**Background**

A brand that sells children's gifts online wants a coin bank toy robot with a serving tray and its own remote control. Children of six and up save coins in it, drive it about the room and have it bring a snack. Most returns in this trade are for toys that arrive broken, lose an arm in the first week or stop taking coins.

**Goals**

- Drive and steer on hard floor and short carpet at 0.12 to 0.3 m/s.
- Carry 100 g on the tray, including a cup with a 45 mm foot, and 150 g of coins up to 27 mm across and 2.5 mm thick.
- Keep the coins locked in, and let a child take them out without opening the toy.
- Show a lit face, play sounds, and answer coins, claps and a touch on the head.
- Have arms and hands that take a pose and hold it.
- Run 1.1 hours on a charge at a mean 1.3 W.

**Constraints**

- 100,000 sets a year; factory cost 14 dollars a set, tooling included.
- At most 290 mm high, 190 wide and 210 deep with the tray on; at most 700 g with the remote.
- It must bear a child's hand: 20 N on an arm at its stops, on the tray and sideways on the head's outermost part, and 30 N on the locked coin store.
- One 3.7 V lithium cell, charged from a USB type A port.
- EN 71, EN 62115 and ASTM F963; a 0.8 m drop in its carton.
- The maker is a contract toy factory with moulding, die casting, stamping, painting, printing, sewing and assembly lines. Electronics, springs, turned and headed parts, rubber and packaging come from nearby suppliers.

**Design reasoning**

## What the loads ask for

The robot weighs about 5 N. Coins and tray load bring that to 7.4 N. Carpet drag and a slight ramp, taken together as 20% of the weight, need 1.5 N at the floor, or 11 mN m at each of two 30 mm wheels.

A child's hand is the harder case. 20 N at a fingertip 80 mm from the shoulder is 1.6 N m. 20 N on the middle of the tray acts about 37 mm in front of the chest.

## Layout, and what loses

| Choice | Taken | Why the others lose |
|---|---|---|
| Travel | One driven wheel and one idler in each of two rigid pods | Rubber tracks would turn the robot too, but add belts and sprockets. Walking legs tilt the tray. |
| Reduction | Four 3:1 spur stages | Three stages give 0.52 m/s and five give 0.06, both outside the range. An 81:1 worm cannot be driven back when a child pushes the toy. |
| Arms | Posed by hand, held by friction | Powered shoulders and elbows need four more motors, with wires through moving joints. The 14 dollars leave little room for them. |
| Coins | Drawer in the back of the head | A store in the torso needs a neck wide enough for a 27 mm coin, and the space of the main board and speaker. |
| Cell | Latched module, charged off the robot | A fixed cell means opening the torso to replace it. |

Coins are the heaviest load, and the middle of their room lies 29 mm behind the robot's centre. The drive axle therefore goes 36 mm back. The idlers stand 32 mm forward. The loaded tray overhangs them by 36 mm, so 1 N tips with 36 N mm, against 160 N mm from the robot's weight if that lies over the middle.

## Fitting a drive into a leg

Each pod has a 130-size motor at 9,000 rpm. Through 81:1 the wheel turns at 111 rpm, which is 0.17 m/s. The motor's 0.7 mN m × 81 × 0.9⁴ gives 37 mN m at the wheel, against the 11 needed. At the driver's 0.5 A limit it is 66 mN m, or 4.4 N a wheel. That exceeds the grip of the tyres, so they slip before the motor stalls.

Spur gears need parallel shafts, so the motor lies across the pod, with the gears beside the wheel. The motor's end runs into a drum on the pod's inner side, under the torso. Three identical compound gears fill the middle stations, and one gearbox design serves both legs.

The 2 mm axle carries its wheel 6 mm outside the gearbox bearing. At 4 N that is 24 N mm, or 31 MPa. A hard knock could bend it, so the pod has a 2.6 mm bore round the free end. The axle runs clear there and touches only under a knock.

Driven against a wall, the robot climbs backward over its wheels. A 2 mm fin beside each drive wheel carries the sole to the end of the pod and meets the floor at about 9° of lean.

## Arms that survive a child

Every arm joint squeezes a rubber ring: 2 mm cord in a 1.7 mm gap at the shoulder, 1.5 in 1.25 at the elbow, 1 in 0.8 at the fingers. The shoulder should hold about 60 mN m, an estimate to be tested. The arm's own weight needs about 13.

The shoulder swings 120°. Its flange then meets a rib in the chest at about 13 mm radius, so 1.6 N m becomes 123 N on about 6 mm² of face, or 20 MPa. Acetal yields at about 60 MPa and ABS at about 40, so the faces bear that. The 7.8 mm ABS square that drives the flange carries the same moment in shear: 1,600 N mm / (0.208 × 7.8³ mm³) = 16 MPa, against about 23. The sharp step at its root and its screw hole raise that, so it is to be tested. The hands and fingers are made so that one set of moulds serves both arms.

## Coins in, coins out

The slot is 30 × 3.2 mm. A closed chute leads into the drawer, and the same moulding is the drawer's lid, so no coin reaches the boards. The sloped hood behind the chute lays a standing coin down as the drawer is pulled. The drawer holds about 64 cm³; 150 g of coins, loosely packed, fill about 38.

A key turns a cam a quarter turn. The locked cam hangs 4.5 mm into the drawer behind a cross wall. A 30 N pull bends its 8 × 2.4 mm section over 5.8 mm: 174 N mm / 7.7 mm³ = 23 MPa in acetal.

## A tray that comes off

The tray has a hollow tongue 23 mm wide and 7 high that slides into a sleeve in the chest, with a sprung catch. 20 N × 37 mm on its ribbed section (I about 280 mm⁴) gives 12 MPa. At the tray's front edge the arm is 69 mm and the stress 23 MPa, against about 40 for ABS. For the carton the tray pulls out.

## Materials and processes

At 100,000 sets a year, moulds pay for every plastic shape that cannot be bought. The shells divide on flat seams, with 1.2 to 1.6 mm walls and 0.6 to 1° of draft on most faces.

| Pieces | Material | Process |
|---|---|---|
| Shells of head, ears, torso, battery, arms, pods and remote; neck, tray, drawer, coin liner, key, wheels | ABS | Injection moulding |
| Face panel, eye discs, lit face and ear rings | PC | Injection moulding |
| Gears, gearboxes, idlers, shoulder flanges, lock cam | Acetal, for sliding without much grease | Injection moulding |
| Tyres | TPE, stretched 0.6 mm over a beaded rim | Injection moulding |
| Remote's keypad | Silicone | Pressed and cured over 16 carbon pills |
| Axles | C10C steel | Cut from wire, knurled, nickel plated |
| Circuit boards, four kinds | FR4 | Etched and reflowed |

Bought, among others: motors, cell, gear pins, rubber rings, speaker, microphone, switches, battery contacts, charging lead and 78 screws.

## Wires

Five wires pass the neck's 24.5 mm bore to the face board, which feeds the ears, the touch foil and the coin light barrier. Two pass each hip to a motor. None enters an arm. The backpack's two leads plug into the back of the main board through a hatch, and a pin from the chest backs the board against that push.

## Assembly and service

1. Build gearboxes, legs, arms, head, backpack, battery and the back with its speaker and main board as separate groups.
2. Lay the chest on its face and set head, arms and legs into its seam.
3. Plug in their leads and screw on the back.
4. Plug in the backpack through the hatch and screw it on.
5. Latch in the battery and push in the tray.

The battery comes out without tools. The remote's cell door has a screw that stays in the door.

## Check against the brief

| Target | Verdict |
|---|---|
| 0.12 to 0.3 m/s on hard floor and short carpet | Met on hard floor by calculation: 0.17 at 3.7 V, about 0.15 with the cell nearly flat. Steering and carpet to be tested; the soles clear the floor by only 2.5 mm, and must be raised if they drag |
| 100 g and a 45 mm cup foot | Met standing: 36 N mm tips against 160, and the dish floor is 54 mm across. Hard stops to be tested |
| 150 g of coins, 27 × 2.5 mm | Met by size of slot and drawer; feeding without jams to be tested |
| Coins locked, taken out from outside | Taking out is met by the keyed drawer. Keeping in is not shown: the slot has no flap, so whether coins can be shaken back out is to be tested. If they can, the chute needs a flap |
| Face, sounds, responses | Parts provided; to be tested with the controller's program |
| Arms hold a pose | To be tested |
| 1.1 h at 1.3 W | Met by calculation, to be tested: 3.7 V × 0.5 Ah / 1.3 W = 1.42 h, which leaves 23% for losses and ageing. A 400 mAh cell would give 1.14 h and leave only 3%. The 500 mAh cell measures 33 × 30 × 6.3 mm, has 0.9 mm above it to swell, and charges a quarter longer |
| 290 × 190 × 210 mm | Met: 257 × 168 × 182 |
| 700 g | Met on the estimate of 570 g; to be weighed |
| 20 N on arm and head | To be tested: the shoulder's stop bears 20 MPa, but elbow and ear are not worked out. The elbow's stop and the ear's fin and screws need their sums before release. The ear fin is the head's outermost part |
| 20 N on tray | To be tested: the tongue bears 12 MPa with the load at the tray's middle and 23 at its front edge, but the chest's sleeve is not worked out, and has to be before the moulds are cut. The robot must be held, as it tips first |
| 30 N on locked drawer | Cam met at 23 MPa, against about 60 for acetal; whole lock to be tested |
| 3.7 V cell, USB type A | Met: one 3.7 V cell, and a USB type A lead that charges it with 4.2 V at 0.4 A |
| Toy standards, carton drop | To be tested |
| 14 dollars | Not costed; moulds, bought parts and assembly must be priced and added up before release. Hand-posed arms, shared gears, gearboxes and hands, and a stock motor serve it; 78 screws and the mirrored pod and arm moulds work against it |

Trade-offs I accept:

- There are no encoders, so distances are timed and drift with the charge.
- An elbow clears the leg over its full bend only with the arm raised well above level.

Two weak spots can hurt a child, and what guards against them is still to be proven:

- The plug's keying alone is too little against a reversed supply, and nothing stops the remote's cells from going in backwards. The main board and the remote's therefore each have a transistor in the plus lead that blocks it, and the charging lead is bought to pass no current into or out of a reversed cell.
- The wheels and gearboxes are not sealed against hair and dust, and at the driver's 0.5 A limit a bare 2 mm axle would pull with 66 mN m / 1 mm = 66 N. The guard is a pair of collars, one on the gearbox and one on the pod. They stand in the hollows of each drive wheel, 0.5 mm from its web, and cover the axle and the hub. The driver cuts a motor that stays at that limit for 0.3 s and leaves it free to turn back, which may also stop the robot on carpet.

Next:

1. Try the guard and the motor cut-off on a tress of hair, and measure the pull. This holds up the release.
2. Connect each supply backwards and check that nothing heats up. This holds it up too.

design.py (build123d, millimetres) builds the pieces and their assembly, and ends with product, the parts list, where each made piece names the folder of its shop programs. Its other words: bodies: what moves as one, the first standing still; joins: how the copies of a body hold; joints: a tree, each at 0 in the pose drawn; stops: copies that meet at the end of a range; couples: gears, screws, belts and cables; followers: pushed along until they touch; rolls: how it runs on the floor; cables: drawn only; order: each copy with the way it comes from, and how far; show: about six seconds of the product at work; along: threaded on before the wire is fixed; beside: lies by the product; limbs: a latch, tab or flap that bends as part of its piece; carries: the load of its use; yearly: how many are made in a year; spec: the ratings, loads, sizes and flows of such a product; drives: what moves each axis; tools: tool points with their payload. Part 1 of 4:

FILE: design.py
"""Coin bank toy robot with a serving tray, and its remote control."""
import math
from functools import cache

from build123d import *


# ---- Mouldings and screws
WALL, THIN, RIB, DRAFT, PIN_DRAFT = 1.6, 1.5, 1.2, 1.0, 0.6
PLAY, BARBED, PRESS, GLUE = 0.2, 0.04, 0.02, 0.1  # running clearance, grip on a barbed tail, grip on a shaft before its knurl, gap for cement
LEAD, LIP_H = 0.3, 1.2  # lead-in chamfer, lip of a seam
SCREW_D, PILOT_D, CLEAR_D, BOSS_D, WELL_D = 2.3, 1.8, 2.6, 4.8, 5.0
SMALL_SCREW_D, SMALL_PILOT_D, SMALL_BOSS_D = 2, 1.6, 4.2
PC_PILOT_D = 2  # polycarbonate takes a wider pilot than ABS
SEAT, SPIGOT = 1.6, 1.0  # the floor under a screw's head; how far a boss stands in its well
BOARD_T = 1.2
CUT, KEEP = Mode.SUBTRACT, Mode.INTERSECT

# ---- Legs: X to the back, Y up from the floor, Z outward from the seam of the pod
POD_X, POD_Y = 57, 1
POD_R, POD_SPAN, POD_MID, POD_EDGE = 28.5, 52, 32, 6
POD_DEPTH = {1: 20.5, -1: 23.5}  # outer and inner half
POD_ENDS = [(-POD_SPAN / 2, POD_MID), (POD_SPAN / 2, POD_MID)]
TREAD_ANGLES, TREAD_R, TREAD_L, TREAD_H = (-28, 2, 32, 62), 3.2, 19, 1.5
SOLE_Y, SOLE_L, SOLE_H, SOLE_LEAN, SOLE_DEPTH = 2.5, 87, 12, 25, {1: 14, -1: 17.5}
HEEL_X, HEEL_T, HEEL_R, HEEL_EDGE, HEEL_ANGLE = POD_SPAN / 2 + POD_R, 2, 1.5, 0.5, -20  # the sole runs on to the end of the pod
LEG_TOP, LEG_FOOT, LEG_LEAN, LEG_R, LEG_EDGE = 94, 52, 16, 9, 4
LEG_DEPTH, LEG_TILT, LEG_BLEND = {1: 16, -1: 19.5}, 6, 1.5
DISC_R, DISC_TOP_R, DISC_H, BRIDGE_W, HUB_R, HUB_H = 22, 17, 4.5, 25, 5.8, 2
DRUM_AT, DRUM_R, DRUM_H, DRUM_EDGE, DRUM_HUB_R, DRUM_HUB_H = (0, 36.5), 17, 15, 2, 4.5, 3  # the drum houses the end of the motor
COVER_R, COVER_TOP_R, COVER_H, COVER_BRIDGE_H, COVER_KNOBS = 21.5, 16, 6, 3.5, [(0, 8.5), (0, -8.5)]
COVER_PEGS, PEG_D, PEG_L, HOOK_W, HOOK_T, HOOK_L, BARB = [(27, 12), (-27, 12)], 4, 4.5, 6, 1.3, 10, 0.8
POD_SCREWS, POD_JOINT, LEG_SCREW = [(-37, 36), (-17, 22), (37, 36)], -10, (15, 65)
HIP_Z, HIP_W, HIP_H, HIP_R, HIP_RIM, HIP_X, HIP_PLATE_W, HIP_PLATE_H, HIP_PLATE_T = 83.5, 20, 12, 3, 2, 31.6, 28, 17, 3
WIRE_SLOT = (5, 7, 1)  # it passes the motor's plug
HIP_SCREWS = [(-POD_Y + s * 6, HIP_Z) for s in (1, -1)]
# ---- Wheels and gearbox. The gearbox has X from the axle to the motor, and Z as the pod, from GEARBOX_Z.
WHEEL_D, RIM_D, WHEEL_W, WHEEL_X, WHEEL_Z, IDLER_D, IDLER_X, IDLER_Z, AXLE_D = 30, 25, 9, 35, -3, 20, -33, -2.6, 2
ARCH_FRONT, ARCH_TOP, IDLER_SLOT = 12.8, 20.8, 18  # the drive wheel comes through sole and heel, with 1.3 round its stretched tyre
MODULE, PINION_TEETH, GEAR_TEETH, SHIFT, BACKLASH, STAGES = 0.5, 10, 30, 0.35, 0.05, 4
GEAR_PITCH, GEAR_W, OUTPUT_W, GEAR_STEP, PINION_W = MODULE * (PINION_TEETH + GEAR_TEETH) / 2, 2, 2.8, 2.4, 4
RATIO = (GEAR_TEETH / PINION_TEETH) ** STAGES
GATE_AT, DIMPLE_D, DIMPLE_H, DIMPLE_DRAFT = (0, 4), 2.4, 0.6, 10  # the scar of a gear's gate lies under its face
GEARBOX_ANGLE, GEARBOX_Z, CASE_R, CASE_T, CASE_Z, CASE_TOP, GEAR_Z, PIN_BOSS_D = 147, -4.4, 9.8, 1.4, 3, 15.3, 5.1, 3.7
MOTOR_X, MOTOR_D, MOTOR_FLAT, MOTOR_L, CRADLE_L = STAGES * GEAR_PITCH, 20, 15, 25, 9
MOTOR_BOSS_D, MOTOR_BOSS_H, SHAFT_L, SHAFT_OUT = 6.15, 1.7, 38, 9.4  # a motor of the FA-130 pattern
CASE_SCREWS, CASE_LUGS = [(15, 11.3), (15, -11.3)], [(29, 15.8), (29, -15.8)]
AXLE_FROM, AXLE_L, WHEEL_BOSS_D, PIN_L, PIN_CAP, IDLER_PIN_L = -10.3, 27, 5.2, 14, 0.9, 20
RUNNING_D, PIN_SEAT_D, TYRE_STRETCH, BEAD = AXLE_D + 0.15, AXLE_D + 0.04, 0.6, 0.4  # the pins lie captive in blind seats
GUARD_D, GUARD_GAP = 9, 0.5  # the collars round a drive wheel's hub, and their distance from its web

# ---- Torso: X across, Y up from the floor, Z forward from the seam
TORSO_W, TORSO_LOW, TORSO_TOP, TORSO_R, TORSO_EDGE = 67, 70, 152, 6, 5
TORSO_MID, TORSO_H = (TORSO_LOW + TORSO_TOP) / 2, TORSO_TOP - TORSO_LOW
CHEST_LINE, CHEST_RIDGE = [(22, 66), (31.5, 111), (32, 156)], 4  # (Z, Y) down the breastbone; each side falls away by that angle
BACK_D, COLLAR_R, COLLAR_X = 24, 18, 38
LINE_GROOVE = (0.5, 0.3)  # width and depth of the fine lines on chest, fingers and remote
SHELF_Y, SHELF_T, SHELF_GAP, SHELF_BACK = HIP_Z + HIP_PLATE_H / 2 + 1, 1, 46, 9  # a rib over the hips, cut back in the middle for wires and speaker
TORSO_SCREWS, TORSO_JOINT = [(25, 143), (-25, 143), (19, 78), (-19, 78)], 12
NECK_D, NECK_H, NECK_JOURNAL, NECK_BORE, NECK_KEY = 32, 5.5, 28, 24.5, 3
TRAY_W, TRAY_L, TRAY_H, TRAY_R, TRAY_TOP, TRAY_Y, DISH_D, DISH_H = 68, 64, 7, 8, 115.5, -68, 57, 1.5
TONGUE_W, TONGUE_END = 23, 8
CATCH_W, CATCH_L, CATCH_H, CATCH_END, SLIT = 9, 15, 1, 12, 1.2  # a spring tab in the tongue
SPEAKER_AT, SPEAKER_D, SPEAKER_H, CLAMP_SPAN, CLAMP_T, FOAM, FOAM_SQUEEZE = (0, 92), 27, 5, 37, 3, (12, 6, 2), 0.65
MAIN_AT, MAIN_W, MAIN_H, MAIN_Z, MAIN_HOLES = (0, 118), 50, 40, -13, [(21, 16), (-21, -16)]
MAIN_SOCKETS = {"battery": (-1.5, 16.3), "head": (-13, 16), "microphone": (7, 16), "speaker": (-12, -16), "right motor": (-1, -16), "left motor": (8, -16)}
HATCH_AT, HATCH_W, HATCH_H = (0, 135), 26, 16  # the sockets of battery and microphone face it from the back of the main board
STAY_AT, STAY_W, STAY_T, STAY_DRAFT = (3, 134.5), 4, 0.9, 0.5  # a cross-shaped pin of the chest takes the push of these two plugs off the board
# ---- Backpack and battery module: Z to the back
PACK_W, PACK_D, PACK_R, PACK_EDGE = 70, 36, 8, 6
PACK_SCREWS = [(17.5, 140), (-17.5, 140), (26.5, 83), (-26.5, 83)]
BAY_Y, BAY_D, BATTERY_W, BATTERY_H, BATTERY_T, BATTERY_RIM, BATTERY_CROWN = 118.5, 4, 51, 54, 11.5, 1, 1.5
LATCH_W, LATCH_L, LATCH_ROOM, BARB_H = 14, 7.5, 1.4, 2.2  # a latch is slit that far into the roof, and has that room to give
BATTERY_SCREWS = [(20.3, 12.3), (-20.3, 12.3), (20.3, -12), (-20.3, -12)]
CELL_AT, CELL_SIZE = (0, -9.5), (33, 30, 6.3)
SOCKET_AT, SOCKET_SIZE, SOCKET_DISH = (0, 13), (7, 5, 6), (17, 10, 1.5)
PLUG_SIZE, PLUG_OUT, PLUG_POSTS, PLUG_FLANGE, PLUG_HOLES = (5, 3), 7, 4, (16, 4.4, 1), [(5.8, 0), (-5.8, 0)]
SWITCH_AT, SWITCH_POSTS, SWITCH_THROW, KNOB = (16.5, 82), 4.5, 3, 3
SWITCH_SIZE, SWITCH_PLATE, SWITCH_HOLES = (5.8, 10.7, 5.5), (5.8, 19.5, 0.5), [(0, 7.5), (0, -7.5)]  # a slide switch of the SS-12F15 pattern
MIC_AT, MIC_D, MIC_H = (-16.5, 82), 6, 2.7
DUCT_AT, DUCT_W, DUCT_H = (0, 89.5), 19.5, 24  # from the speaker to the grille
GRILLE, GRILLE_W, GRILLE_H = [(3.4 * i, 84) for i in range(-2, 3)], 2, 10

# ---- Head: X across, Y up from its middle, Z forward from the seam
HEAD_W, HEAD_H, HEAD_R, HEAD_FRONT, HEAD_BACK, HEAD_EDGE, HEAD_DRAFT = 78, 81, 13, 32, 64, 10, 0.75
HEAD_Z = TORSO_TOP + NECK_H + HEAD_H / 2
HEAD_SCREWS, HEAD_JOINT = [(31, 32.5), (-31, 32.5), (31, -32.5), (-31, -32.5)], 4
FACE_R, FACE_INSET, BULKHEAD = 250, 1.7, 24.5
EYE_X, EYE_Y, EYE_D, LINE_W = 16.2, 8.6, 23, 2.2
EYES, SMILE = [(EYE_X, EYE_Y), (-EYE_X, EYE_Y)], [(-8, -18.5), (0, -23.5), (8, -18.5)]
MOUTH_AT, MOUTH_W, MOUTH_H = (0, -21), 22, 10  # the lamp's window
FACE_SCREWS, FACE_BOARD_W, FACE_BOARD_Z = [(20, -19), (-20, -19), (0, 23)], 54, 16
FACE_SOCKETS, FOIL_PAD = {"head": (0, -10), "coin": (-12, 24), "left ear": (21, -10), "right ear": (-21, -10)}, (20, 24)
LIGHT_W, LIGHT_H, LIGHT_PINS = 60, 56, [(26, 22), (-26, 22), (26, -9), (-26, -9)]
FOIL_W, FOIL_L, FOIL_T, FOIL_Z = 36, 16, 0.1, 12
SLOT_W, SLOT_T, SLOT_Z = 30, 3.2, -14  # for coins to 27 x 2.5
DRAWER_W, DRAWER_H, DRAWER_L, DRAWER_T, DRAWER_TOP, DRAWER_GAP, DRAWER_TAB, KEEPER_T = 44, 32, 61, 1.2, 2.5, 6.2, 4, 2
LID_W, LID_T, LID_Y, LID_END = DRAWER_W - 4.4, 1.7, DRAWER_TOP + 0.3, -56.5  # no coin passes between it and the rim of the drawer
CHUTE_W, CHUTE_T, CHUTE_TOP, THROAT_Y, HOOD_END = SLOT_W + 1, SLOT_T + 1, 38.3, 28, -52
LINER_SCREWS, LINER_JOINT, BEAM_AT, BEAM_SEAT, LED_D = [(22.6, 22), (-22.6, 22)], -46, (0, 33.5), 6.6, 3  # a light barrier across the chute
LOCK_AT, LOCK_D, CAM_D, CAM_W, CAM_L, CAM_T, CAM_Z, TAIL_L, STOP_D = (0, 13), 12, 16, 8, 15, 2.4, -59.3, 10.5, 4
KEY_W, KEY_T, KEY_L, KEY_DEPTH, BOW_W, BOW_L, EYELET_D = 7, 3.2, 15, 6.5, 18, 20, 3
# ---- Ears: X to the back, Y up, Z outward from the side of the head
EAR_Y, EAR_Z, EAR_R, EAR_H, EAR_CAP_R, EAR_CAP_H = 24.5, 203.5, 27, 7, 22, 1.5
FIN_ANGLE, FIN_R, FIN_ROOT_R, FIN_H, HEIGHT = 42, 16, 18, 6.5, 257
RING_R, RING_W, RING_BRIDGE = 19.6, 4.4, 3
EAR_SCREW_R, EAR_BOSS_D, EAR_SPIGOT_W, EAR_SPIGOT_END, EAR_PLATE_R, EAR_PLATE_Z = 22.1, 4.6, 18, 10, 23.5, 4  # the screws hold the rim, outside the lit ring
EAR_SCREWS, EAR_LAMPS = [(EAR_SCREW_R, 0), (-EAR_SCREW_R, 0)], [(8, 0), (-8, 0)]
EAR_BOARD_W, EAR_BOARD_H, EAR_BOARD_Z = 51, 26, -WALL - 0.15

# ---- Arms: X along the arm from the shoulder's axis, Y up, Z outward from the seam
ARM_X, SHOULDER_Z = 55.5, 123.5
ARM_DROOP, SHOULDER_LOW, SHOULDER_SWING = {"left": 27.5, "right": 17}, 29, 120
BARREL_R, BARREL_IN, DOME_R, DOME_TO = 17, 17.2, 11, 20.5
STUD_R, STUD_RING, STUD_TOP, STUD_ANGLES = 2.8, 13.1, 19.1, (-48, 0, 48, 132, 180, 228)
PAD_ANGLE, PAD_L, PAD_W, PAD_H, PAD_R, PAD_PEG = 113, 18, 15, 1.3, 6, (7, 2.4)
BARREL_SCREW_R, BARREL_SCREW_ANGLES = 11.3, (45, 225)
PIVOT_D, PIVOT_X, THRUST_D, SQUARE_W, SQUARE_L = 12, COLLAR_X - WALL - 1.7, 16, 7.8, 3
FLANGE_R, FLANGE_GAP_R, FLANGE_T, FLANGE_HUB_D, STOP_RIB = 14.5, 11, 2, 14, 5
YOKE_TOP, YOKE_LOW, YOKE_W, YOKE_T = 10, -4, 19, 2.2
WEB_T, WEB_SKIN, WEB_CELL_D = 8, 2, 3.2  # the upper arm is cored from both sides down to a skin
WEB_CELLS = [(-3.5, -3.5), (0, 0), (3.5, 3.5), (7, -1.5), (9, 2.5), (12, -5.5), (12.5, -0.5), (13.5, 5), (16.5, -10), (17.5, -4.5), (18.5, 0), (18.5, 4.5), (21.5, -14), (22.5, -8.5)]
ELBOW, ELBOW_EYE_R, ELBOW_PIN_D, ELBOW_SWING, FRICTION_GAP = (28.3, -11.5), 5.8, 6, 90, 1.25
FOREARM_FROM, FOREARM_TO, FOREARM_W, FOREARM_CUT, FOREARM_SCREW = 22.5, 38.5, 29, 3.5, (30.5, 2)
FOREARM_TOP, FOREARM_LOW, FOREARM_TAPER, STRIP_W, STRIP_H = 12, -18.5, 2, 14, 0.6
PANEL_AT, PANEL_L, PANEL_W, PANEL_H = (31.2, -1), 12.5, 13.5, 0.5
HAND_Y, HAND_R, HAND_WIDEST, HAND_TO, HAND_SCREW, WRIST_W, WRIST_RIM = -3, 18.3, 42, 54, (45.5, 0), 11, 2
HAND_FLAT = 16.3  # on its inner side, to pass the head
FINGER_W, FINGER_PIVOT, FINGER_ROOT_R, FINGER_PIN_D, FINGER_SCREW, FINGER_JOINT = 14.6, (45.4, 9.5), 4.3, 3.5, (61.5, 14.4), -3
FINGER_LINE = [(52.5, 18.7), (70.5, 21), (78, 16), (76.5, 10.7), (52, 7.8)]  # from the knuckle round the tip, off the hand's axis
FINGER_FACETS = [((71, 15), 7, 18), ((65, 19.5), 77, 35)]  # where each begins, the way it falls, and how steeply
FINGER_GROOVES = [((58, 8), (56.5, 20.5)), ((65, 8), (69.5, 22))]  # the knuckles
FINGER_CLOSE, FINGER_OPEN = 19, 11
FINGER_CORD, FINGER_SEAT = 1, 0.65  # the friction ring of a finger and the depth of its seat

# ---- Remote control: X along it, Z up from its back
REMOTE_AT, LOBE_X, LOBE_R, WAIST, RELIEF = (-124, 30), 29.5, 30.5, 22.5, 0.5
HORN_R, NOTCH_X, NOTCH_LEAN, NOSE_R, NOSE_H, GRIP_ANGLES = 130, 14.2, 28, 2.8, 1.6, (12, -78)  # the front edge; the seams of the grips
REMOTE_SEAM, REMOTE_T, REMOTE_EDGE, KEY_H, KEY_R = 14.5, 23.1, 4, 1.6, 0.8
MAT_T, SKIRT_H, SKIRT_WALL, KEY_TRAVEL, PILL_D, PILL_T = 0.8, 1.4, 0.75, 0.7, 2.5, 0.5  # the wall of a skirt is measured level
REMOTE_BOARD_Z, REMOTE_SCREWS, RIM_SCREW_R, RIM_SCREW_ANGLE = REMOTE_SEAM + 3, [(53, 0), (0, -16), (-10, 16)], 26, 213
DPAD_X, DPAD_R, DPAD_GAP, DPAD_WELL_D, DPAD_RING_D, LAMP_AT = 33, 8.5, 3.4, 25, 35, (-4.7, -4.5)
REMOTE_KEYS = [  # of the right half: middle, length, width, angle, and whether the left end and the right end are round
    ((28, 21), 12, 5, 0, True, True), ((45, 9.5), 8, 4.2, 40, False, False), ((45, -9.5), 8, 4.2, -40, False, False),
    ((24.5, -19.8), 12.5, 5, -18, True, False), ((41, -20), 12, 5, 18, False, True)]
WEDGE_KEYS = [[(7.8, 11.3), (14.8, 7.4), (13.2, 2.8), (3.6, 3.3)], [(17.4, 19.6), (20.8, 15.4), (17, 10.4), (11, 14.4)]]
EDGE_KEY_ANGLE, EDGE_KEY_W, EDGE_KEY_H, EDGE_KEY_TRAVEL = 55, 14, 4.4, 0.5
AAA_D, AAA_L, CELL_BAY_L, CELL_BAY_W, CELL_BAY_D, DOOR_SCREW, REMOTE_SWITCH_AT = 10.5, 44.3, 50, 22, 12.6, (-29.5, 0), (-49, 0)
SWITCH_DISH = (8, 18, 1)
DOOR_SCREW_L, DOOR_WAIST_L, DOOR_WAIST_D, DOOR_HOLE_D, COLLAR_D, COLLAR_H = 12, 7.5, 1.6, 1.9, 4, 1  # the door's screw is captive
REMOTE_SOCKET, EDGE_SWITCH_R = (-36, -9), 24
KEY_AT = (-112, -42)
# ---- Charging lead: X along it, Z up from the floor
CHARGER_AT, CHARGER_SIZE, USB_SIZE, GRIP_SIZE, LEAD_SPAN, LEAD_D = (-135, 112), (36, 17, 9), (12, 12, 4.5), (11, 8, 6), 45, 2.4  # a USB type A plug


# ================================================================ Sketches and features that many pieces share
def polar(r, angle, about=(0, 0)):
    return (about[0] + r * math.cos(math.radians(angle)), about[1] + r * math.sin(math.radians(angle)))


def tan(angle):
    return math.tan(math.radians(angle))


def shifted(points, by):
    return [(x + by[0], y + by[1]) for x, y in points]


def rect(w, h, r=0.0, at=(0, 0), angle=0):
    with BuildSketch() as sketch, Locations(at):
        RectangleRounded(w, h, r, rotation=angle) if r > 0 else Rectangle(w, h, rotation=angle)
    return sketch.face()


def disc(d, at=(0, 0)):
    with BuildSketch() as sketch, Locations(at):
        Circle(d / 2)
    return sketch.face()


def poly(points):
    turning = sum(a[0] * b[1] - a[1] * b[0] for a, b in zip(points, [*points[1:], points[0]]))
    return Face(Wire.make_polygon(points if turning > 0 else points[::-1]))


def link(a, ra, b, rb):
    """Two circles and the tangents between them."""
    way = math.degrees(math.atan2(b[1] - a[1], b[0] - a[0]))
    side = math.degrees(math.acos((ra - rb) / math.dist(a, b)))
    with BuildSketch() as sketch:
        with BuildLine():
            Line(polar(ra, way - side, a), polar(rb, way - side, b))
            ThreePointArc(polar(rb, way - side, b), polar(rb, way, b), polar(rb, way + side, b))
            Line(polar(rb, way + side, b), polar(ra, way + side, a))
            ThreePointArc(polar(ra, way + side, a), polar(ra, way + 180, a), polar(ra, way - side, a))
        make_face()
    return sketch.face()


def merged(*faces, less=(), within=None):
    """One outline from several."""
    with BuildSketch() as sketch:
        add(faces)
        if less:
            add(less, mode=CUT)
        if within:
            add(within, mode=KEEP)
    return sketch.faces().sort_by(SortBy.AREA)[-1]


def grown(face, by):
    """The outline moved outward (inward if negative)."""
    return Face(face.outer_wire().offset_2d(by, kind=Kind.INTERSECTION)) if by else face


def prism(face, z0, z1):
    return Solid.extrude(face.moved(Pos(0, 0, z0)), (0, 0, z1 - z0))


def drafted(face, z0, z1, angle=DRAFT, edge=0.0, cut=0.0):
    """The outline lies at z0 and narrows toward z1, where its edge is rounded (edge) or chamfered (cut)."""
    body = prism(face, 0, abs(z1 - z0))
    body = body.draft([f for f in body.faces() if abs(f.normal_at().Z) < 0.5], Plane.XY, angle)
    rim = body.faces().sort_by(Axis.Z)[-1].edges()
    body = body.fillet(edge, rim) if edge > 0 else body.chamfer(cut, None, rim) if cut > 0 else body
    return (body if z1 > z0 else body.mirror(Plane.XY)).moved(Pos(0, 0, z0))


def flared(face, tip, root, angle=PIN_DRAFT):
    """The outline lies at the tip, and widens by its draft toward the root."""
    return drafted(face, tip, root, -angle)


def cone(at, z0, z1, d0, d1):
    base = Plane(origin=(*at, z0), x_dir=(1, 0, 0), z_dir=(0, 0, 1 if z1 > z0 else -1))
    return Solid.make_cylinder(d0 / 2, abs(z1 - z0), base) if d0 == d1 else Solid.make_cone(d0 / 2, d1 / 2, abs(z1 - z0), base)


def rod(at, z0, z1, d):
    return cone(at, z0, z1, d, d)


def post(at, tip, root, d, draft=PIN_DRAFT):
    """d across at its tip, and wider by its draft toward its root."""
    return cone(at, tip, root, d, d + 2 * abs(root - tip) * tan(draft))


def block(xs, ys, zs):
    return prism(rect(abs(xs[1] - xs[0]), abs(ys[1] - ys[0]), at=(sum(xs) / 2, sum(ys) / 2)), *zs)


def turned(profile, at=(0, 0)):
    """A profile of (radius, z) turned about Z; a third number rounds that corner."""
    section = poly([p[:2] for p in profile])
    for r, z, radius in [p for p in profile if len(p) == 3]:
        section = section.fillet_2d(radius, [section.vertices().sort_by_distance((r, z, 0))[0]])
    return Solid.revolve(section.moved(Plane.XZ.location), 360, Axis.Z).moved(Pos(*at))


def peg(at, tip, root, d, draft=PIN_DRAFT):
    """A post with a lead-in."""
    way = math.copysign(1, root - tip)
    return turned([(0, tip), (d / 2 - LEAD, tip), (d / 2, tip + way * LEAD), (d / 2 + abs(root - tip) * tan(draft), root), (0, root)], at)


def bore(at, mouth, floor, d=PILOT_D):
    """A hole with a lead-in: a straight seat, or the drafted pilot of a screw."""
    way, taper = math.copysign(1, floor - mouth), abs(floor - mouth) * tan(PIN_DRAFT) * (d in (SMALL_PILOT_D, PILOT_D, PC_PILOT_D))
    return turned([(0, mouth), (d / 2 + LEAD, mouth), (d / 2, mouth + way * LEAD), (d / 2 - taper, floor), (0, floor)], at)


def well(at, joint, mouth, spigot=SPIGOT, d=WELL_D):
    """The tube in which a screw's head lies; the other piece's boss ends at joint."""
    return post(at, joint + math.copysign(spigot, joint - mouth), mouth, d + 2 * RIB)


def well_holes(at, joint, mouth, d=WELL_D, clear=CLEAR_D, spigot=SPIGOT):
    way = math.copysign(1, joint - mouth)
    holes = [post(at, joint - way * SEAT, mouth - way, d), rod(at, joint - way * SEAT, joint, clear)]
    return holes + ([cone(at, joint, joint + way * spigot, BOSS_D + 0.1, BOSS_D + 0.4)] if spigot else [])


def web(at, angle, w, tip, root):
    """Joins a boss fully to the wall that lies at that angle."""
    return flared(rect(9, w, at=polar(4.5, angle, at), angle=angle), tip, root)


def inside(body, features):
    """Bosses and ribs, ended in the wall of that body."""
    return [s for feature in features for s in Compound([feature]).intersect(body).solids()]


def fused(first, *more):
    return first.fuse(*more).clean().solid()


def other_hand(part):
    with BuildPart() as image:
        add(part)
        mirror(about=Plane.XY, mode=Mode.REPLACE)
    return image.part


# ================================================================ Legs. A *_body is the outer skin, or with inset the room inside it.
HIP_AT, HIP_END = (-POD_Y, HIP_Z), HIP_X - POD_X
WHEEL_AT, IDLER_AT, HOOK_Z = (WHEEL_X, WHEEL_D / 2), (IDLER_X, IDLER_D / 2), -HOOK_L - 0.15


def in_pod(x, y):
    """A point of the gearbox, in the pod."""
    return polar(y, GEARBOX_ANGLE + 90, polar(x, GEARBOX_ANGLE, WHEEL_AT))


def hub_guard(at, tip, root):
    """A collar in the hollow of the drive wheel; it keeps hair off the hub and the axle."""
    return post(at, tip, root, GUARD_D + 2 * RIB).cut(post(at, root, tip, GUARD_D)).solid()


def hip_outline(more=0.0):
    return rect(HIP_W + 2 * more, HIP_H + 2 * more, HIP_R + more, HIP_AT)


@cache
def pod_body(side, inset=0.0):
    """Half a pod with its sole and leg; side 1 is the outer half."""
    depth, top = POD_DEPTH[side] - inset, POD_MID + POD_R
    track = drafted(link(POD_ENDS[0], POD_R - inset, POD_ENDS[1], POD_R - inset), 0, depth, edge=POD_EDGE - inset)
    heel = SOLE_L / 2 + SOLE_H * tan(SOLE_LEAN)
    sole = poly([(-SOLE_L / 2, SOLE_Y), (SOLE_L / 2, SOLE_Y), (heel, SOLE_Y + SOLE_H), (0, POD_MID), (-heel, SOLE_Y + SOLE_H)])
    sole = drafted(grown(sole, -inset), 0, SOLE_DEPTH[side] - inset, PIN_DRAFT)
    flank = [(LEG_FOOT / 2 - (y - top) * tan(LEG_LEAN), y) for y in (top - 2 * POD_EDGE, LEG_TOP)]
    outline = poly([*flank, *[(-x, y) for x, y in flank[::-1]]])
    outline = outline.fillet_2d(LEG_R, outline.vertices().group_by(Axis.Y)[-1])
    cheek = Plane(origin=(0, top, LEG_DEPTH[side] - inset), z_dir=(0, side * tan(LEG_TILT), 1))
    leg = drafted(grown(outline, -inset), 0, 30).split(cheek, Keep.BOTTOM)
    leg = leg.fillet(LEG_EDGE - inset, [e for e in leg.faces().sort_by(Axis.Z)[-1].edges() if e.center().Y > top])
    trunk, bodies = fused(track, leg), [sole]
    if not inset:  # the blend at the foot of the leg
        trunk = trunk.fillet(LEG_BLEND, [e for e in trunk.edges() if all(part.shell().distance_to(e @ t) < 0.01 for part in (track, leg) for t in (0.2, 0.8)) and e.center().Z > 0.5])
    if side < 0:  # the wheels and the drum that are moulded on the inner side, and the hip
        bodies += [cone(end, depth - 0.5, depth + DISC_H, 2 * (DISC_R - inset / 2), 2 * (DISC_TOP_R - inset / 2)) for end in POD_ENDS]
        bodies += [drafted(disc(2 * (HUB_R - inset), end), depth, depth + DISC_H + HUB_H, 5) for end in POD_ENDS]
        bodies += [drafted(disc(2 * (DRUM_R - inset), DRUM_AT), depth - 1, depth + DRUM_H, edge=DRUM_EDGE - inset)]
        bodies += [drafted(disc(2 * (DRUM_HUB_R - inset), DRUM_AT), depth + DRUM_H - 1, depth + DRUM_H + DRUM_HUB_H, 3)]
        seat = POD_X - TORSO_W / 2 - 0.05
        bodies += [drafted(hip_outline(HIP_RIM - inset), seat - 8, seat - inset), drafted(hip_outline(-inset), seat - 2, -HIP_END - inset)]
    body = fused(trunk, *bodies)
    return body if side > 0 else body.mirror(Plane.XY)


def treads(side):
    """The drive wheel takes the place of the lowest one at the back"""
    bar = turned([(0, 0), (TREAD_R, 0), (TREAD_R - 0.2, side * TREAD_L / 2, 2.6), (0, side * TREAD_L / 2)])
    places = [polar(POD_R + TREAD_H - TREAD_R, angle, POD_ENDS[1]) for angle in TREAD_ANGLES]
    return [bar.moved(Pos(s * x, y)) for x, y in places for s in (1, -1) if s < 0 or y > ARCH_TOP]


def heel_fin():
    """Beside the drive wheel. Driven against a wall, the robot rears onto it, and the wheels slip"""
    tip = (HEEL_X, SOLE_Y)
    outline = poly([(WHEEL_X, SOLE_Y), tip, polar(POD_R - THIN / 2, HEEL_ANGLE, POD_ENDS[1]), POD_ENDS[1]])
    return drafted(outline.fillet_2d(HEEL_R, [outline.vertices().sort_by_distance((*tip, 0))[0]]), 0, HEEL_T, PIN_DRAFT, edge=HEEL_EDGE)


def wheel_slots(side):
    """The idler lies across the seam, the drive wheel in the inner half."""
    reach = side * (WHEEL_W / 2 + 0.8)
    arch = rect(2 * WHEEL_D, 2 * ARCH_TOP, at=(WHEEL_X - ARCH_FRONT + WHEEL_D, 0))
    return [drafted(rect(IDLER_SLOT, 6, at=(IDLER_X, SOLE_Y + 1)), 0, IDLER_Z + reach), *([drafted(arch, 0, GEARBOX_Z + WHEEL_Z + reach)] if side < 0 else [])]


def hook_lanes(more=0.0):
    """The places of the wheel cover's two hooks, about its middle."""
    return [rect(12, HOOK_W + 2 * more, at=(x + math.copysign(COVER_R, x), 0)) for x, _ in POD_ENDS]


@cache
def pod_half(side):
    far, wall = side * (POD_DEPTH[side] + DRUM_H), side * (POD_DEPTH[side] - THIN)
    hubs = {at: z + side * (WHEEL_W / 2 + PLAY) for at, z in [(IDLER_AT, IDLER_Z), (WHEEL_AT, GEARBOX_Z + WHEEL_Z)][:1 if side > 0 else 2]}
    motor_face = GEARBOX_Z + CASE_Z
    with BuildPart() as pod:
        add([pod_body(side), *treads(side), *([heel_fin()] if side > 0 else [])])
        add([pod_body(side, THIN), *wheel_slots(side)], mode=CUT)
        bosses = [post(at, hub, far, WHEEL_BOSS_D if at == WHEEL_AT else SMALL_BOSS_D) for at, hub in hubs.items()]  # each bearing is ribbed down to the sole
        bosses += [flared(rect(RIB, at[1], at=(at[0], at[1] / 2)), hub + side, far) for at, hub in hubs.items()]
        holes = [bore(IDLER_AT, hubs[IDLER_AT], IDLER_Z + side * (IDLER_PIN_L / 2 + PLAY), RUNNING_D)]
        if side > 0:  # screws under the wheel cover, its sockets, slots and ledges, and the posts of the gearbox
            sockets, lugs = shifted(COVER_PEGS, (0, POD_MID)), [in_pod(*p) for p in CASE_LUGS]
            add([well(at, POD_JOINT, wall + 0.5) for at in POD_SCREWS])
            bosses += [post(at, POD_DEPTH[1] - PEG_L, far, PEG_D + 2 * RIB) for at in sockets]
            bosses += [peg(at, motor_face + CASE_T, far, BOSS_D) for at in lugs] + [peg(LEG_SCREW, 0, far, BOSS_D)]
            holes += [h for at in POD_SCREWS for h in well_holes(at, POD_JOINT, POD_DEPTH[1])]
            holes += [bore(at, POD_DEPTH[1], POD_DEPTH[1] - PEG_L, PEG_D + PLAY) for at in sockets]
            edge, room = POD_SPAN / 2 + COVER_R + 0.15, HOOK_T + BARB + 0.6
            bosses += [flared(rect(8, RIB, at=(s * (edge + 0.1 + 4), POD_MID + y)), POD_DEPTH[1] - HOOK_L, far) for s in (1, -1) for y in (2.2, -2.2)]
            holes += [prism(rect(room, HOOK_W + 2 * PLAY, at=(s * (edge - room / 2), POD_MID)), wall - 0.5, far) for s in (1, -1)]
            holes += [prism(rect(2 * SLIT, 2.6, at=(edge, POD_MID)), wall - 0.5, far)]  # the notch for the blade
            holes += [bore(at, motor_face + CASE_T, wall - 3) for at in lugs] + [bore(LEG_SCREW, 0, LEG_DEPTH[1] - 3)]
        else:  # bosses, the pads behind the motor, and the hip with its way for the wires
            add(well(LEG_SCREW, 0, 0.3 - LEG_DEPTH[-1]))
            bosses += [peg(at, POD_JOINT, far, BOSS_D) for at in POD_SCREWS]
            bosses += [post(in_pod(MOTOR_X + s * 7.3, 0), motor_face - MOTOR_L - 0.15, far, 3) for s in (1, -1)]
            bosses += [post(at, HIP_END + 8, far, BOSS_D) for at in HIP_SCREWS]
            bosses += [hub_guard(WHEEL_AT, GEARBOX_Z + WHEEL_Z - THIN / 2 - GUARD_GAP, far)]
            holes += [bore(at, POD_JOINT, wall - 2) for at in POD_SCREWS] + well_holes(LEG_SCREW, 0, -POD_DEPTH[-1])
            holes += [bore(at, HIP_END, HIP_END + 8) for at in HIP_SCREWS] + [prism(rect(*WIRE_SLOT, HIP_AT), HIP_END, HIP_END + 2 * THIN)]
            holes += [bore(WHEEL_AT, hubs[WHEEL_AT], GEARBOX_Z + AXLE_FROM - 0.5, AXLE_D + 0.6)]  # the axle runs clear of it, and touches under a knock
        add(inside(pod_body(side, THIN / 2), bosses))
        add(holes, mode=CUT)
    return pod.part


def make_left_outer_pod():
    return pod_half(1)


def make_left_inner_pod():
    return pod_half(-1)


def make_right_outer_pod():
    return other_hand(pod_half(1))


def make_right_inner_pod():
    return other_hand(pod_half(-1))


def cover_body(inset=0.0):
    foot, top = COVER_R - 1.1 * inset, COVER_H - inset
    wheels = [turned([(0, 0), (foot, 0), (foot - 0.02, 1 - inset / 2), (COVER_TOP_R - 0.45 * inset, top), (0, top)], (x, 0)) for x, _ in POD_ENDS]
    return fused(drafted(rect(POD_SPAN, BRIDGE_W - 2 * inset), 0, COVER_BRIDGE_H - inset, 20), *wheels)


def cover_hooks():
    """The rim goes on into the pod at both ends; a blade in the notch behind the rear hook frees the cover."""
    r, tip = COVER_R, -HOOK_L - 2.6
    profile = [(r - HOOK_T - 0.1, 0), (r, 0), (r + 0.1, HOOK_Z), (r + 0.1 + BARB, HOOK_Z), (r + 0.1 + BARB, HOOK_Z - 0.7), (r - 0.1, tip), (r - HOOK_T + 0.1, tip)]
    return [inside(turned(profile, (x, 0)), [drafted(lane, 0, tip, PIN_DRAFT)])[0] for (x, _), lane in zip(POD_ENDS, hook_lanes())]


def make_wheel_cover():
    with BuildPart() as cover:
        add(cover_body())
        add([drafted(link((-3, y), 2, (3, y), 2), COVER_BRIDGE_H - 1, COVER_BRIDGE_H + 1.2, 5, edge=1) for _, y in COVER_KNOBS])
        add([drafted(disc(2 * HUB_R, (x, 0)), COVER_H - 0.5, COVER_H + 0.6, 20) for x, _ in POD_ENDS])
        add(cover_body(THIN), mode=CUT)
        add(cover_hooks())
        add([s for at in COVER_PEGS for s in (peg(at, -PEG_L + 0.5, 0, PEG_D, 0), cone(at, 0, COVER_H - 1, PEG_D + 0.4, PEG_D + 0.7))])
        add([cone(at, -PEG_L, COVER_H - THIN, PILOT_D + 0.2, PILOT_D - 0.1) for at in COVER_PEGS], mode=CUT)
    return cover.part


def make_hip_plate():
    """The flange of the hip, inside the torso; its chamfer leads the wall in"""
    with BuildPart() as plate:
        add(drafted(rect(HIP_PLATE_W, HIP_PLATE_H, HIP_R), HIP_PLATE_T, 0, cut=2 * LEAD))
        add([rod((x + POD_Y, 0), 0, HIP_PLATE_T, CLEAR_D) for x, _ in HIP_SCREWS] + [prism(rect(*WIRE_SLOT), 0, HIP_PLATE_T)], mode=CUT)
    return plate.part


# ================================================================ Drive: 130 motor, four spur stages, wheel and idler
def gear_outline(teeth, shift, phase=0.0):
    """Involute teeth of 20 degrees; with phase 0 a tooth points along X."""
    pitch, pressure = MODULE * teeth / 2, math.radians(20)
    base, tip, root = pitch * math.cos(pressure), pitch + MODULE * (1 + shift), pitch - MODULE * (1.25 - shift)
    thick = MODULE * (math.pi / 2 + 2 * shift * math.tan(pressure)) - BACKLASH

    def half(r):
        roll = math.acos(min(base / r, 1))
        return math.degrees(thick / (2 * pitch) + math.tan(pressure) - pressure - math.tan(roll) + roll)

    radii, edges = [max(base, root), (max(base, root) + tip) / 2, tip], []
    for k in range(teeth):
        middle, step = 360 * (k + phase) / teeth, 360 / teeth
        rise, fall = ([polar(r, middle + s * half(r)) for r in radii] for s in (-1, 1))
        foot = [polar(root, middle + half(radii[0])), polar(root, middle + step - half(radii[0]))]
        edges += [Edge.make_three_point_arc(*rise), Edge.make_line(rise[2], fall[2]), Edge.make_three_point_arc(*fall[::-1]), Edge.make_line(*foot)]
        if base > root:
            edges += [Edge.make_line(fall[0], foot[0]), Edge.make_line(foot[1], polar(base, middle + step - half(base)))]
    return Face(Wire(edges))


def make_motor_pinion():
    with BuildPart() as pinion:
        extrude(gear_outline(PINION_TEETH, SHIFT, 0.5), PINION_W, (0, 0, 1))
        add(bore((0, 0), 0, PINION_W, AXLE_D - PRESS), mode=CUT)
    return pinion.part


def make_compound_gear():
    with BuildPart() as gear:
        extrude(gear_outline(GEAR_TEETH, -SHIFT), GEAR_W, (0, 0, 1))
        extrude(gear_outline(PINION_TEETH, SHIFT, 0.5), GEAR_STEP + OUTPUT_W, (0, 0, 1))
        add(bore((0, 0), 0, GEAR_STEP + OUTPUT_W, RUNNING_D), mode=CUT)
        add(post(GATE_AT, DIMPLE_H, 0, DIMPLE_D, DIMPLE_DRAFT), mode=CUT)
    return gear.part


def make_output_gear():
    with BuildPart() as gear:
        extrude(gear_outline(GEAR_TEETH, -SHIFT), OUTPUT_W, (0, 0, 1))
        add(post((0, 0), -2 * GEAR_STEP, 0, PIN_BOSS_D))
        add(bore((0, 0), OUTPUT_W, -2 * GEAR_STEP, AXLE_D - PRESS), mode=CUT)
        add(post(GATE_AT, OUTPUT_W - DIMPLE_H, OUTPUT_W, DIMPLE_D, DIMPLE_DRAFT), mode=CUT)
    return gear.part


def gear_level(station):
    """The underside of the gear at that station; 0 is the axle."""
    return GEAR_Z + (STAGES - 1 - station) * GEAR_STEP


def case_outline(inset=0.0):
    return link((0, 0), CASE_R - inset, (MOTOR_X, 0), CASE_R - inset)


def motor_outline(more=0.0):
    return merged(disc(MOTOR_D + 2 * more, (MOTOR_X, 0)), within=rect(2 * MOTOR_D, MOTOR_FLAT + 2 * more, at=(MOTOR_X, 0)))


def make_gear_case():
    floor, stations = CASE_Z + CASE_T, [(k * GEAR_PITCH, 0) for k in range(STAGES)]
    with BuildPart() as case:
        lugs = [link(at, BOSS_D / 2 + RIB + 0.3, (at[0], 0), 5) for at in CASE_LUGS] + [disc(BOSS_D + 1, at) for at in CASE_SCREWS]
        add(drafted(merged(case_outline(-0.3), motor_outline(CASE_T + 0.3), *lugs), CASE_Z, floor, 2))
        add([flared(case_outline(), CASE_TOP, floor, DRAFT), flared(motor_outline(CASE_T), CASE_Z - CRADLE_L, CASE_Z)])
        add([post(at, CASE_TOP, floor, BOSS_D) for at in CASE_SCREWS] + [post(at, floor + SPIGOT, floor, BOSS_D + 2 * RIB) for at in CASE_LUGS])
        add([cone(at, floor, floor + SPIGOT, BOSS_D + 0.1, BOSS_D + 0.4) for at in CASE_LUGS], mode=CUT)  # the pilots of the pod's posts
        add([drafted(case_outline(CASE_T), CASE_TOP, floor, PIN_DRAFT), flared(motor_outline(0.1), CASE_Z, CASE_Z - CRADLE_L)], mode=CUT)
        tops = [gear_level(0) - 2 * GEAR_STEP, *map(gear_level, range(1, STAGES))]
        add([post(at, top - 0.1, floor, PIN_BOSS_D, DRAFT) for at, top in zip(stations, tops)])
        add([post(at, CASE_Z - PIN_CAP, CASE_Z, PIN_BOSS_D, 5) for at in stations[1:-1]])  # the motor stops the last pin
        add(hub_guard((0, 0), WHEEL_Z + THIN / 2 + GUARD_GAP, CASE_Z))
        add([bore(at, top - 0.1, CASE_Z, PIN_SEAT_D if at[0] else RUNNING_D) for at, top in zip(stations, tops)], mode=CUT)
        add([rod((MOTOR_X, 0), CASE_Z, floor + 1, MOTOR_BOSS_D + 0.15), *[rod(at, CASE_Z, floor, CLEAR_D) for at in CASE_LUGS]], mode=CUT)
        add([bore(at, CASE_TOP, floor) for at in CASE_SCREWS], mode=CUT)
    return case.part


def make_gear_cover():
    stations, top = [(k * GEAR_PITCH, 0) for k in range(STAGES)], CASE_TOP + CASE_T
    with BuildPart() as cover:
        extrude(merged(case_outline(), *[disc(BOSS_D + 1, at) for at in CASE_SCREWS]).moved(Pos(0, 0, CASE_TOP)), CASE_T, (0, 0, 1))
        lows, pin_top = [gear_level(max(k - 1, 0)) + OUTPUT_W + PLAY for k in range(STAGES)], CASE_Z + PIN_L + PLAY
        add([post(at, low, CASE_TOP + 0.5, PIN_BOSS_D) for at, low in zip(stations[2:], lows[2:])])
        add([post(at, pin_top + PIN_CAP, top, PIN_BOSS_D, 5) for at in stations[1:]])
        add([bore(at, low, pin_top, PIN_SEAT_D if at[0] else RUNNING_D) for at, low in zip(stations, lows)], mode=CUT)
        add([rod(at, CASE_TOP, top, CLEAR_D) for at in CASE_SCREWS], mode=CUT)
    return cover.part


def pin(d, length):
    with BuildPart() as part:
        Cylinder(d / 2, length, align=(Align.CENTER, Align.CENTER, Align.MIN))
        chamfer(part.edges().filter_by(GeomType.CIRCLE), 0.2)
    return part.part


def make_axle():
    """Knurled under the wheel and the gear; the knurls are not drawn"""
    return pin(AXLE_D, AXLE_L)


def spoked(d, hub_d, hole_d, edge, bead=0.0):
    """A wheel of rim, web and hub, about its middle; the bead keeps a tyre on."""
    r, w = d / 2, WHEEL_W / 2
    half = [(hub_d / 2, w), (hub_d / 2 + 0.1, THIN / 2), (r - THIN - 0.2, THIN / 2), (r - THIN - 0.1, w), (r - 0.1 - edge, w), (r - 0.07, w - edge)]
    half += [(r, 1.2), (r + bead - 0.02, 0.8)] if bead else []
    with BuildPart() as wheel:
        add(turned([(0, w), *half, (r + bead, 0), *[(x, -z) for x, z in half[::-1]], (0, -w)]))
        add(bore((0, 0), w, -w, hole_d), mode=CUT)
    return wheel.part


def make_wheel():
    return spoked(RIM_D, BOSS_D, AXLE_D - PRESS, LEAD, BEAD)


def make_idler():
    return spoked(IDLER_D, BOSS_D, AXLE_D + PLAY, 0.6)


def make_tyre():
    """As moulded, before it is stretched; its groove takes the bead of the rim."""
    r, w = (RIM_D - TYRE_STRETCH) / 2, WHEEL_W / 2
    groove = [(r, 1.3), (r + BEAD, 0.8), (r + BEAD, -0.8), (r, -1.3)]
    with BuildPart() as tyre:
        add(turned([(r, -w), (WHEEL_D / 2, -w, 1), (WHEEL_D / 2, w, 1), (r, w), *groove]))
    return tyre.part


# ================================================================ Torso
def torso_outline(inset=0.0):
    return rect(TORSO_W - 2 * inset, TORSO_H - 2 * inset, TORSO_R - inset, (0, TORSO_MID))


def across(solid, y, side):
    """A solid on Z, laid along X toward that side at height y."""
    return solid.moved(Pos(0, y) * Rot(0, side * 90, 0) * Rot(0, 0, 90))


def collars(half, inset=0.0):
    """The half collars in which the shoulders turn."""
    r, end = COLLAR_R - inset, COLLAR_X - inset
    collar = turned([(0, TORSO_W / 2 - 4), (r + 2, TORSO_W / 2 - 4), (r, end - 0.2, 1), (THRUST_D / 2, end), (0, end)])
    return [across(collar, SHOULDER_Z, s).split(Plane.XY, Keep.TOP if half > 0 else Keep.BOTTOM) for s in (1, -1)]


@cache
def chest_body(inset=0.0):
    with BuildSketch(Plane.ZY) as profile:
        with BuildLine():
            line = [(z - inset, y) for z, y in CHEST_LINE]
            ThreePointArc(*line)
            Polyline(line[2], (60, line[2][1]), (60, line[0][1]), line[0])
        make_face()
    ahead = [Solid.extrude(profile.sketch.face(), (s * 40, 0, -40 * tan(CHEST_RIDGE))) for s in (1, -1)]
    body = drafted(torso_outline(inset), 0, 45).cut(*ahead).solid()
    rim = [e for e in body.edges() if e.bounding_box().min.Z > 10 and abs(e.center().X) > 1]
    return fused(body.fillet(TORSO_EDGE - inset, rim), *collars(1, inset))


@cache
def back_body(inset=0.0):
    return fused(drafted(torso_outline(inset), 0, inset - BACK_D, PIN_DRAFT), *collars(-1, inset))


def neck_notch(y):
    """The neck's keyed journal, in a wall at height y."""
    journal = rod((0, 0), -3, 3, NECK_JOURNAL + PLAY).moved(Pos(0, y) * Rot(90, 0, 0))
    return [journal, block((-NECK_D / 2 - 0.1, NECK_D / 2 + 0.1), (y - 3, y + 3), (-NECK_KEY / 2 - 0.1, NECK_KEY / 2 + 0.1))]


def torso_notches(half):
    """The seats of neck, shoulders and hips in the seam, the last two with a lead-in."""
    high, deep, wall = HIP_H / 2 + 0.15, HIP_W / 2 + 0.1, COLLAR_X - WALL
    flank = [(-2, high + 0.8), (0, high + 0.8), (2, high), (deep, high - 0.1)]
    hip = poly([(half * z, HIP_Z + s * y) for s in (1, -1) for z, y in flank[::s]])
    hip = hip.fillet_2d(HIP_R - 0.2, hip.vertices().group_by(Axis.X)[-1 if half > 0 else 0])
    notches = neck_notch(TORSO_TOP - WALL / 2)
    for s in (1, -1):
        ramp = poly([(s * (wall - 1), 0), (s * (wall + 0.6), 0), (s * wall, half * 3), (s * (wall - 1), half * 3)])  # it squeezes the friction ring as the wall goes in
        notches += [Solid.extrude(Plane.ZY.offset(-s * (TORSO_W / 2 - 3)) * hip, (s * 6, 0, 0)), across(rod((0, 0), COLLAR_X - 3, COLLAR_X + 1, PIVOT_D + PLAY), SHOULDER_Z, s),
                    drafted(rect(4, PIVOT_D + 1, at=(s * (COLLAR_X - 1), SHOULDER_Z)), 0, half * 1.5, 22), Solid.extrude(Plane.XZ.offset(-SHOULDER_Z - PIVOT_D / 2 - 2.5) * ramp, (0, -PIVOT_D - 5, 0))]
    return notches


def lip(outline):
    """The inner half of the wall, standing on over the seam."""
    return drafted(outline(WALL / 2 + 0.05), 0, -LIP_H, 5).cut(prism(outline(WALL), 0, -LIP_H))


def rebate(outline):
    return drafted(outline(WALL / 2 - 0.05), 0, -LIP_H - 0.1, 3)


def tray_pocket():
    """Two rails without draft keep the tray level"""
    floor = TRAY_TOP - TRAY_H - 0.02
    rails = [block((s * (TONGUE_W / 2 - THIN), s * TONGUE_W), (floor - 1, floor), (TONGUE_END, 40)) for s in (1, -1)]
    return flared(rect(TONGUE_W + 2 * PLAY, TRAY_H + PLAY, at=(0, floor + (TRAY_H + PLAY) / 2)), TONGUE_END, 40).cut(*rails).solid()


def chest_line():
    """The fine groove down the breastbone."""
    return flared(rect(LINE_GROOVE[0] - 0.1, TORSO_H + 2, at=(0, TORSO_MID)), CHEST_LINE[0][0] - 3, 40).cut(chest_body(LINE_GROOVE[1])).solid()


def make_chest():
    with BuildPart() as chest:
        add(chest_body())
        add([chest_body(WALL), chest_line()], mode=CUT)
        add(lip(torso_outline).cut(block((-TORSO_W, TORSO_W), (SHOULDER_Z - COLLAR_R - 1, SHOULDER_Z + COLLAR_R + 1), (-3, 1))).solids())
        add(torso_notches(1), mode=CUT)
        sleeve = flared(rect(TONGUE_W + 2 * PLAY + 2 * RIB, TRAY_H + 2 * PLAY + 2 * RIB, 1, (0, TRAY_TOP - TRAY_H / 2 + PLAY)), TONGUE_END - RIB, 40)
        stops = [flared(rect(4.2, STOP_RIB, at=(s * PIVOT_X, SHOULDER_Z)), FLANGE_GAP_R + 0.4, COLLAR_R + 2) for s in (1, -1)]
        shelf = flared(rect(TORSO_W, SHELF_T, at=(0, SHELF_Y)), 0, 40).cut(drafted(rect(SHELF_GAP, 20, at=(0, SHELF_Y)), 0, SHELF_BACK, 30)).solid()  # it ties hip to hip
        stay, stay_tip = ([flared(rect(STAY_W, STAY_T, at=STAY_AT, angle=angle), MAIN_Z + BOARD_T, root, STAY_DRAFT) for angle in (0, 90)] for root in (40, 0))
        add(inside(chest_body(WALL - 0.7), [sleeve, shelf, *stay, *stops, *[peg(at, TORSO_JOINT, 40, BOSS_D) for at in TORSO_SCREWS]]))
        add(stay_tip)  # it stands on over the seam to the main board, between the pins of the two sockets
        catch = drafted(rect(CATCH_W + 1.5, 4, at=(0, TRAY_TOP + 1)), TONGUE_END - RIB, CATCH_END + 3.4 * CATCH_H + 0.2)
        add([tray_pocket(), catch, *[bore(at, TORSO_JOINT, TORSO_JOINT + (14 if at[1] > TORSO_MID else 9)) for at in TORSO_SCREWS]], mode=CUT)
    return chest.part


CLAMP_SCREWS = shifted([(CLAMP_SPAN / 2, 0), (-CLAMP_SPAN / 2, 0)], SPEAKER_AT)
CLAMP_Z = WALL - BACK_D + SPEAKER_H + FOAM[2] - FOAM_SQUEEZE
MAIN_SCREWS, MAIN_RESTS = shifted(MAIN_HOLES, MAIN_AT), shifted([(-x, y) for x, y in MAIN_HOLES], MAIN_AT)

def make_back():
    floor, root = WALL - BACK_D, WALL / 2 - BACK_D
    with BuildPart() as back:
        add(back_body())
        add([back_body(WALL), rebate(torso_outline)], mode=CUT)
        add(torso_notches(-1), mode=CUT)
        add([well(at, TORSO_JOINT, root) for at in TORSO_SCREWS])
        add(inside(back_body(WALL / 2), [flared(rect(TORSO_W / 2, SHELF_T, at=(s * (SHELF_GAP + TORSO_W / 2) / 2, SHELF_Y)), -LIP_H - 0.2, -BACK_D) for s in (1, -1)]))  # gussets over the hips
        add(post(SPEAKER_AT, floor + 2.5, root, SPEAKER_D + PLAY + 2 * RIB))
        add([post(at, CLAMP_Z, root, BOSS_D) for at in CLAMP_SCREWS] + [post(at, floor + 6, root, BOSS_D) for at in PACK_SCREWS])
        add([post(at, MAIN_Z, root, BOSS_D) for at in MAIN_SCREWS] + [post(at, MAIN_Z, root, 3) for at in MAIN_RESTS])
        add([h for at in TORSO_SCREWS for h in well_holes(at, TORSO_JOINT, -BACK_D)], mode=CUT)
        add([bore(SPEAKER_AT, floor + 2.5, floor, SPEAKER_D + PLAY), rod(SPEAKER_AT, floor, -BACK_D, DUCT_W - 0.5)], mode=CUT)
        add([bore(at, CLAMP_Z, floor) for at in CLAMP_SCREWS] + [bore(at, MAIN_Z, floor) for at in MAIN_SCREWS], mode=CUT)
        add([bore(at, -BACK_D, floor + 6) for at in PACK_SCREWS] + [prism(rect(HATCH_W, HATCH_H, 2, HATCH_AT), -BACK_D, floor)], mode=CUT)
    return back.part


def make_clamp_bar():
    """One holds the speaker, one the lock"""
    ends = [(s * CLAMP_SPAN / 2, 0) for s in (1, -1)]
    with BuildPart() as clamp:
        add(drafted(link(ends[0], 3.5, ends[1], 3.5), 0, CLAMP_T))
        add([rod(at, 0, CLAMP_T, CLEAR_D) for at in ends], mode=CUT)
    return clamp.part


UPRIGHT = Rot(-90, 0, 0)  # Z onto Y


def neck_bore():
    return post((0, 0), -2 * WALL - 2, NECK_H + 8 * WALL + 20, NECK_BORE).moved(UPRIGHT)


def make_neck():
    """A spool on Y, from the top of the torso; its grooves grip the walls of torso and head."""
    r, j, groove = NECK_D / 2, NECK_JOURNAL / 2, WALL + 0.25
    foot = [(0, -groove - THIN - 1.2), (r, -groove - THIN), (r, -groove - 0.5), (j, -groove), (j, 0), (r, 0.05)]
    head = [(x, NECK_H - z) for x, z in foot[::-1]]
    with BuildPart() as neck:
        add(turned([*foot, *head]).moved(UPRIGHT))
        add([block((-r + 0.1, r - 0.1), (y - WALL / 2 - 0.6, y + WALL / 2 + 0.6), (-NECK_KEY / 2, NECK_KEY / 2)) for y in (-WALL / 2, NECK_H + WALL / 2)])
        add(neck_bore(), mode=CUT)
    return neck.part


TONGUE_TIP, CATCH_TIP = -TONGUE_END - TRAY_Y, -CATCH_END - TRAY_Y


def tray_body(inset=0.0):
    """From the underside of the tray, with the tongue along Y."""
    plate = drafted(rect(TRAY_W - 2 * inset, TRAY_L - 2 * inset, TRAY_R - inset), 0, TRAY_H - inset, edge=max(0.8 - inset, 0))
    start = TRAY_L / 2 - 2 * WALL
    tongue = drafted(rect(TONGUE_W - 2 * inset, TONGUE_TIP - inset - start, 1.5 if not inset else 0, (0, (TONGUE_TIP - inset + start) / 2)), 0, TRAY_H - inset)
    return fused(plate, tongue)


def tray_dish():
    return cone((0, 0), TRAY_H, TRAY_H - DISH_H, DISH_D, DISH_D - 2 * DISH_H)


def make_tray():
    with BuildPart() as tray:
        add(tray_body())
        add(tray_body(THIN), mode=CUT)
        add(cone((0, 0), TRAY_H - 1, TRAY_H - DISH_H - THIN, DISH_D + 2, DISH_D - 2))
        front, ribs = 0.8 - TRAY_L / 2, [(CATCH_W / 2 + 2.7, TONGUE_TIP - 0.8), ((TONGUE_W - THIN) / 2, TRAY_L / 2 - 0.8)]
        add([flared(rect(RIB, end - front, at=(s * x, (end + front) / 2)), 0, TRAY_H - 1) for x, end in ribs for s in (1, -1)])
        tab = rect(CATCH_W, CATCH_L + 2, at=(0, CATCH_TIP - CATCH_L / 2 - 1))
        slit = merged(rect(CATCH_W + 2 * SLIT, CATCH_L + SLIT, 0.5, (0, CATCH_TIP - (CATCH_L - SLIT) / 2)), less=[tab])
        add([tray_dish(), prism(slit, TRAY_H - THIN, TRAY_H)], mode=CUT)
        add(drafted(rect(CATCH_W, 3.4 * CATCH_H, at=(0, CATCH_TIP - 1.7 * CATCH_H)), TRAY_H, TRAY_H + CATCH_H, 45))
    return tray.part


# ================================================================ Backpack and battery module
BAY_FLOOR = PACK_D - BAY_D
PLUG_AT = (SOCKET_AT[0], BAY_Y + SOCKET_AT[1])


@cache
def pack_body(inset=0.0):
    return drafted(rect(PACK_W - 2 * inset, TORSO_H + 1 - 2 * inset, PACK_R - inset, (0, TORSO_MID)), 0, PACK_D - inset, edge=PACK_EDGE - inset)


def battery_outline(inset=0.0, at=(0, 0)):
    return rect(BATTERY_W - 2 * inset, BATTERY_H - 2 * inset, 3.5 - inset, at)


def battery_bay():
    return flared(battery_outline(-PLAY, (0, BAY_Y)), BAY_FLOOR, PACK_D + 1)


def holder(size, at, tip, root):
    """The walls of a pocket for a small part."""
    return flared(rect(size[0] + 2 * RIB, size[1] + 2 * RIB, 0.8, at), tip, root)


def pocket(size, at, z0, z1, play=PLAY):
    return prism(rect(size[0] + play, size[1] + play, at=at), z0, z1)


def knob_slot(at, z0, z1):
    return prism(rect(KNOB + 0.8, KNOB + SWITCH_THROW + 1, 0.5, at), z0, z1)
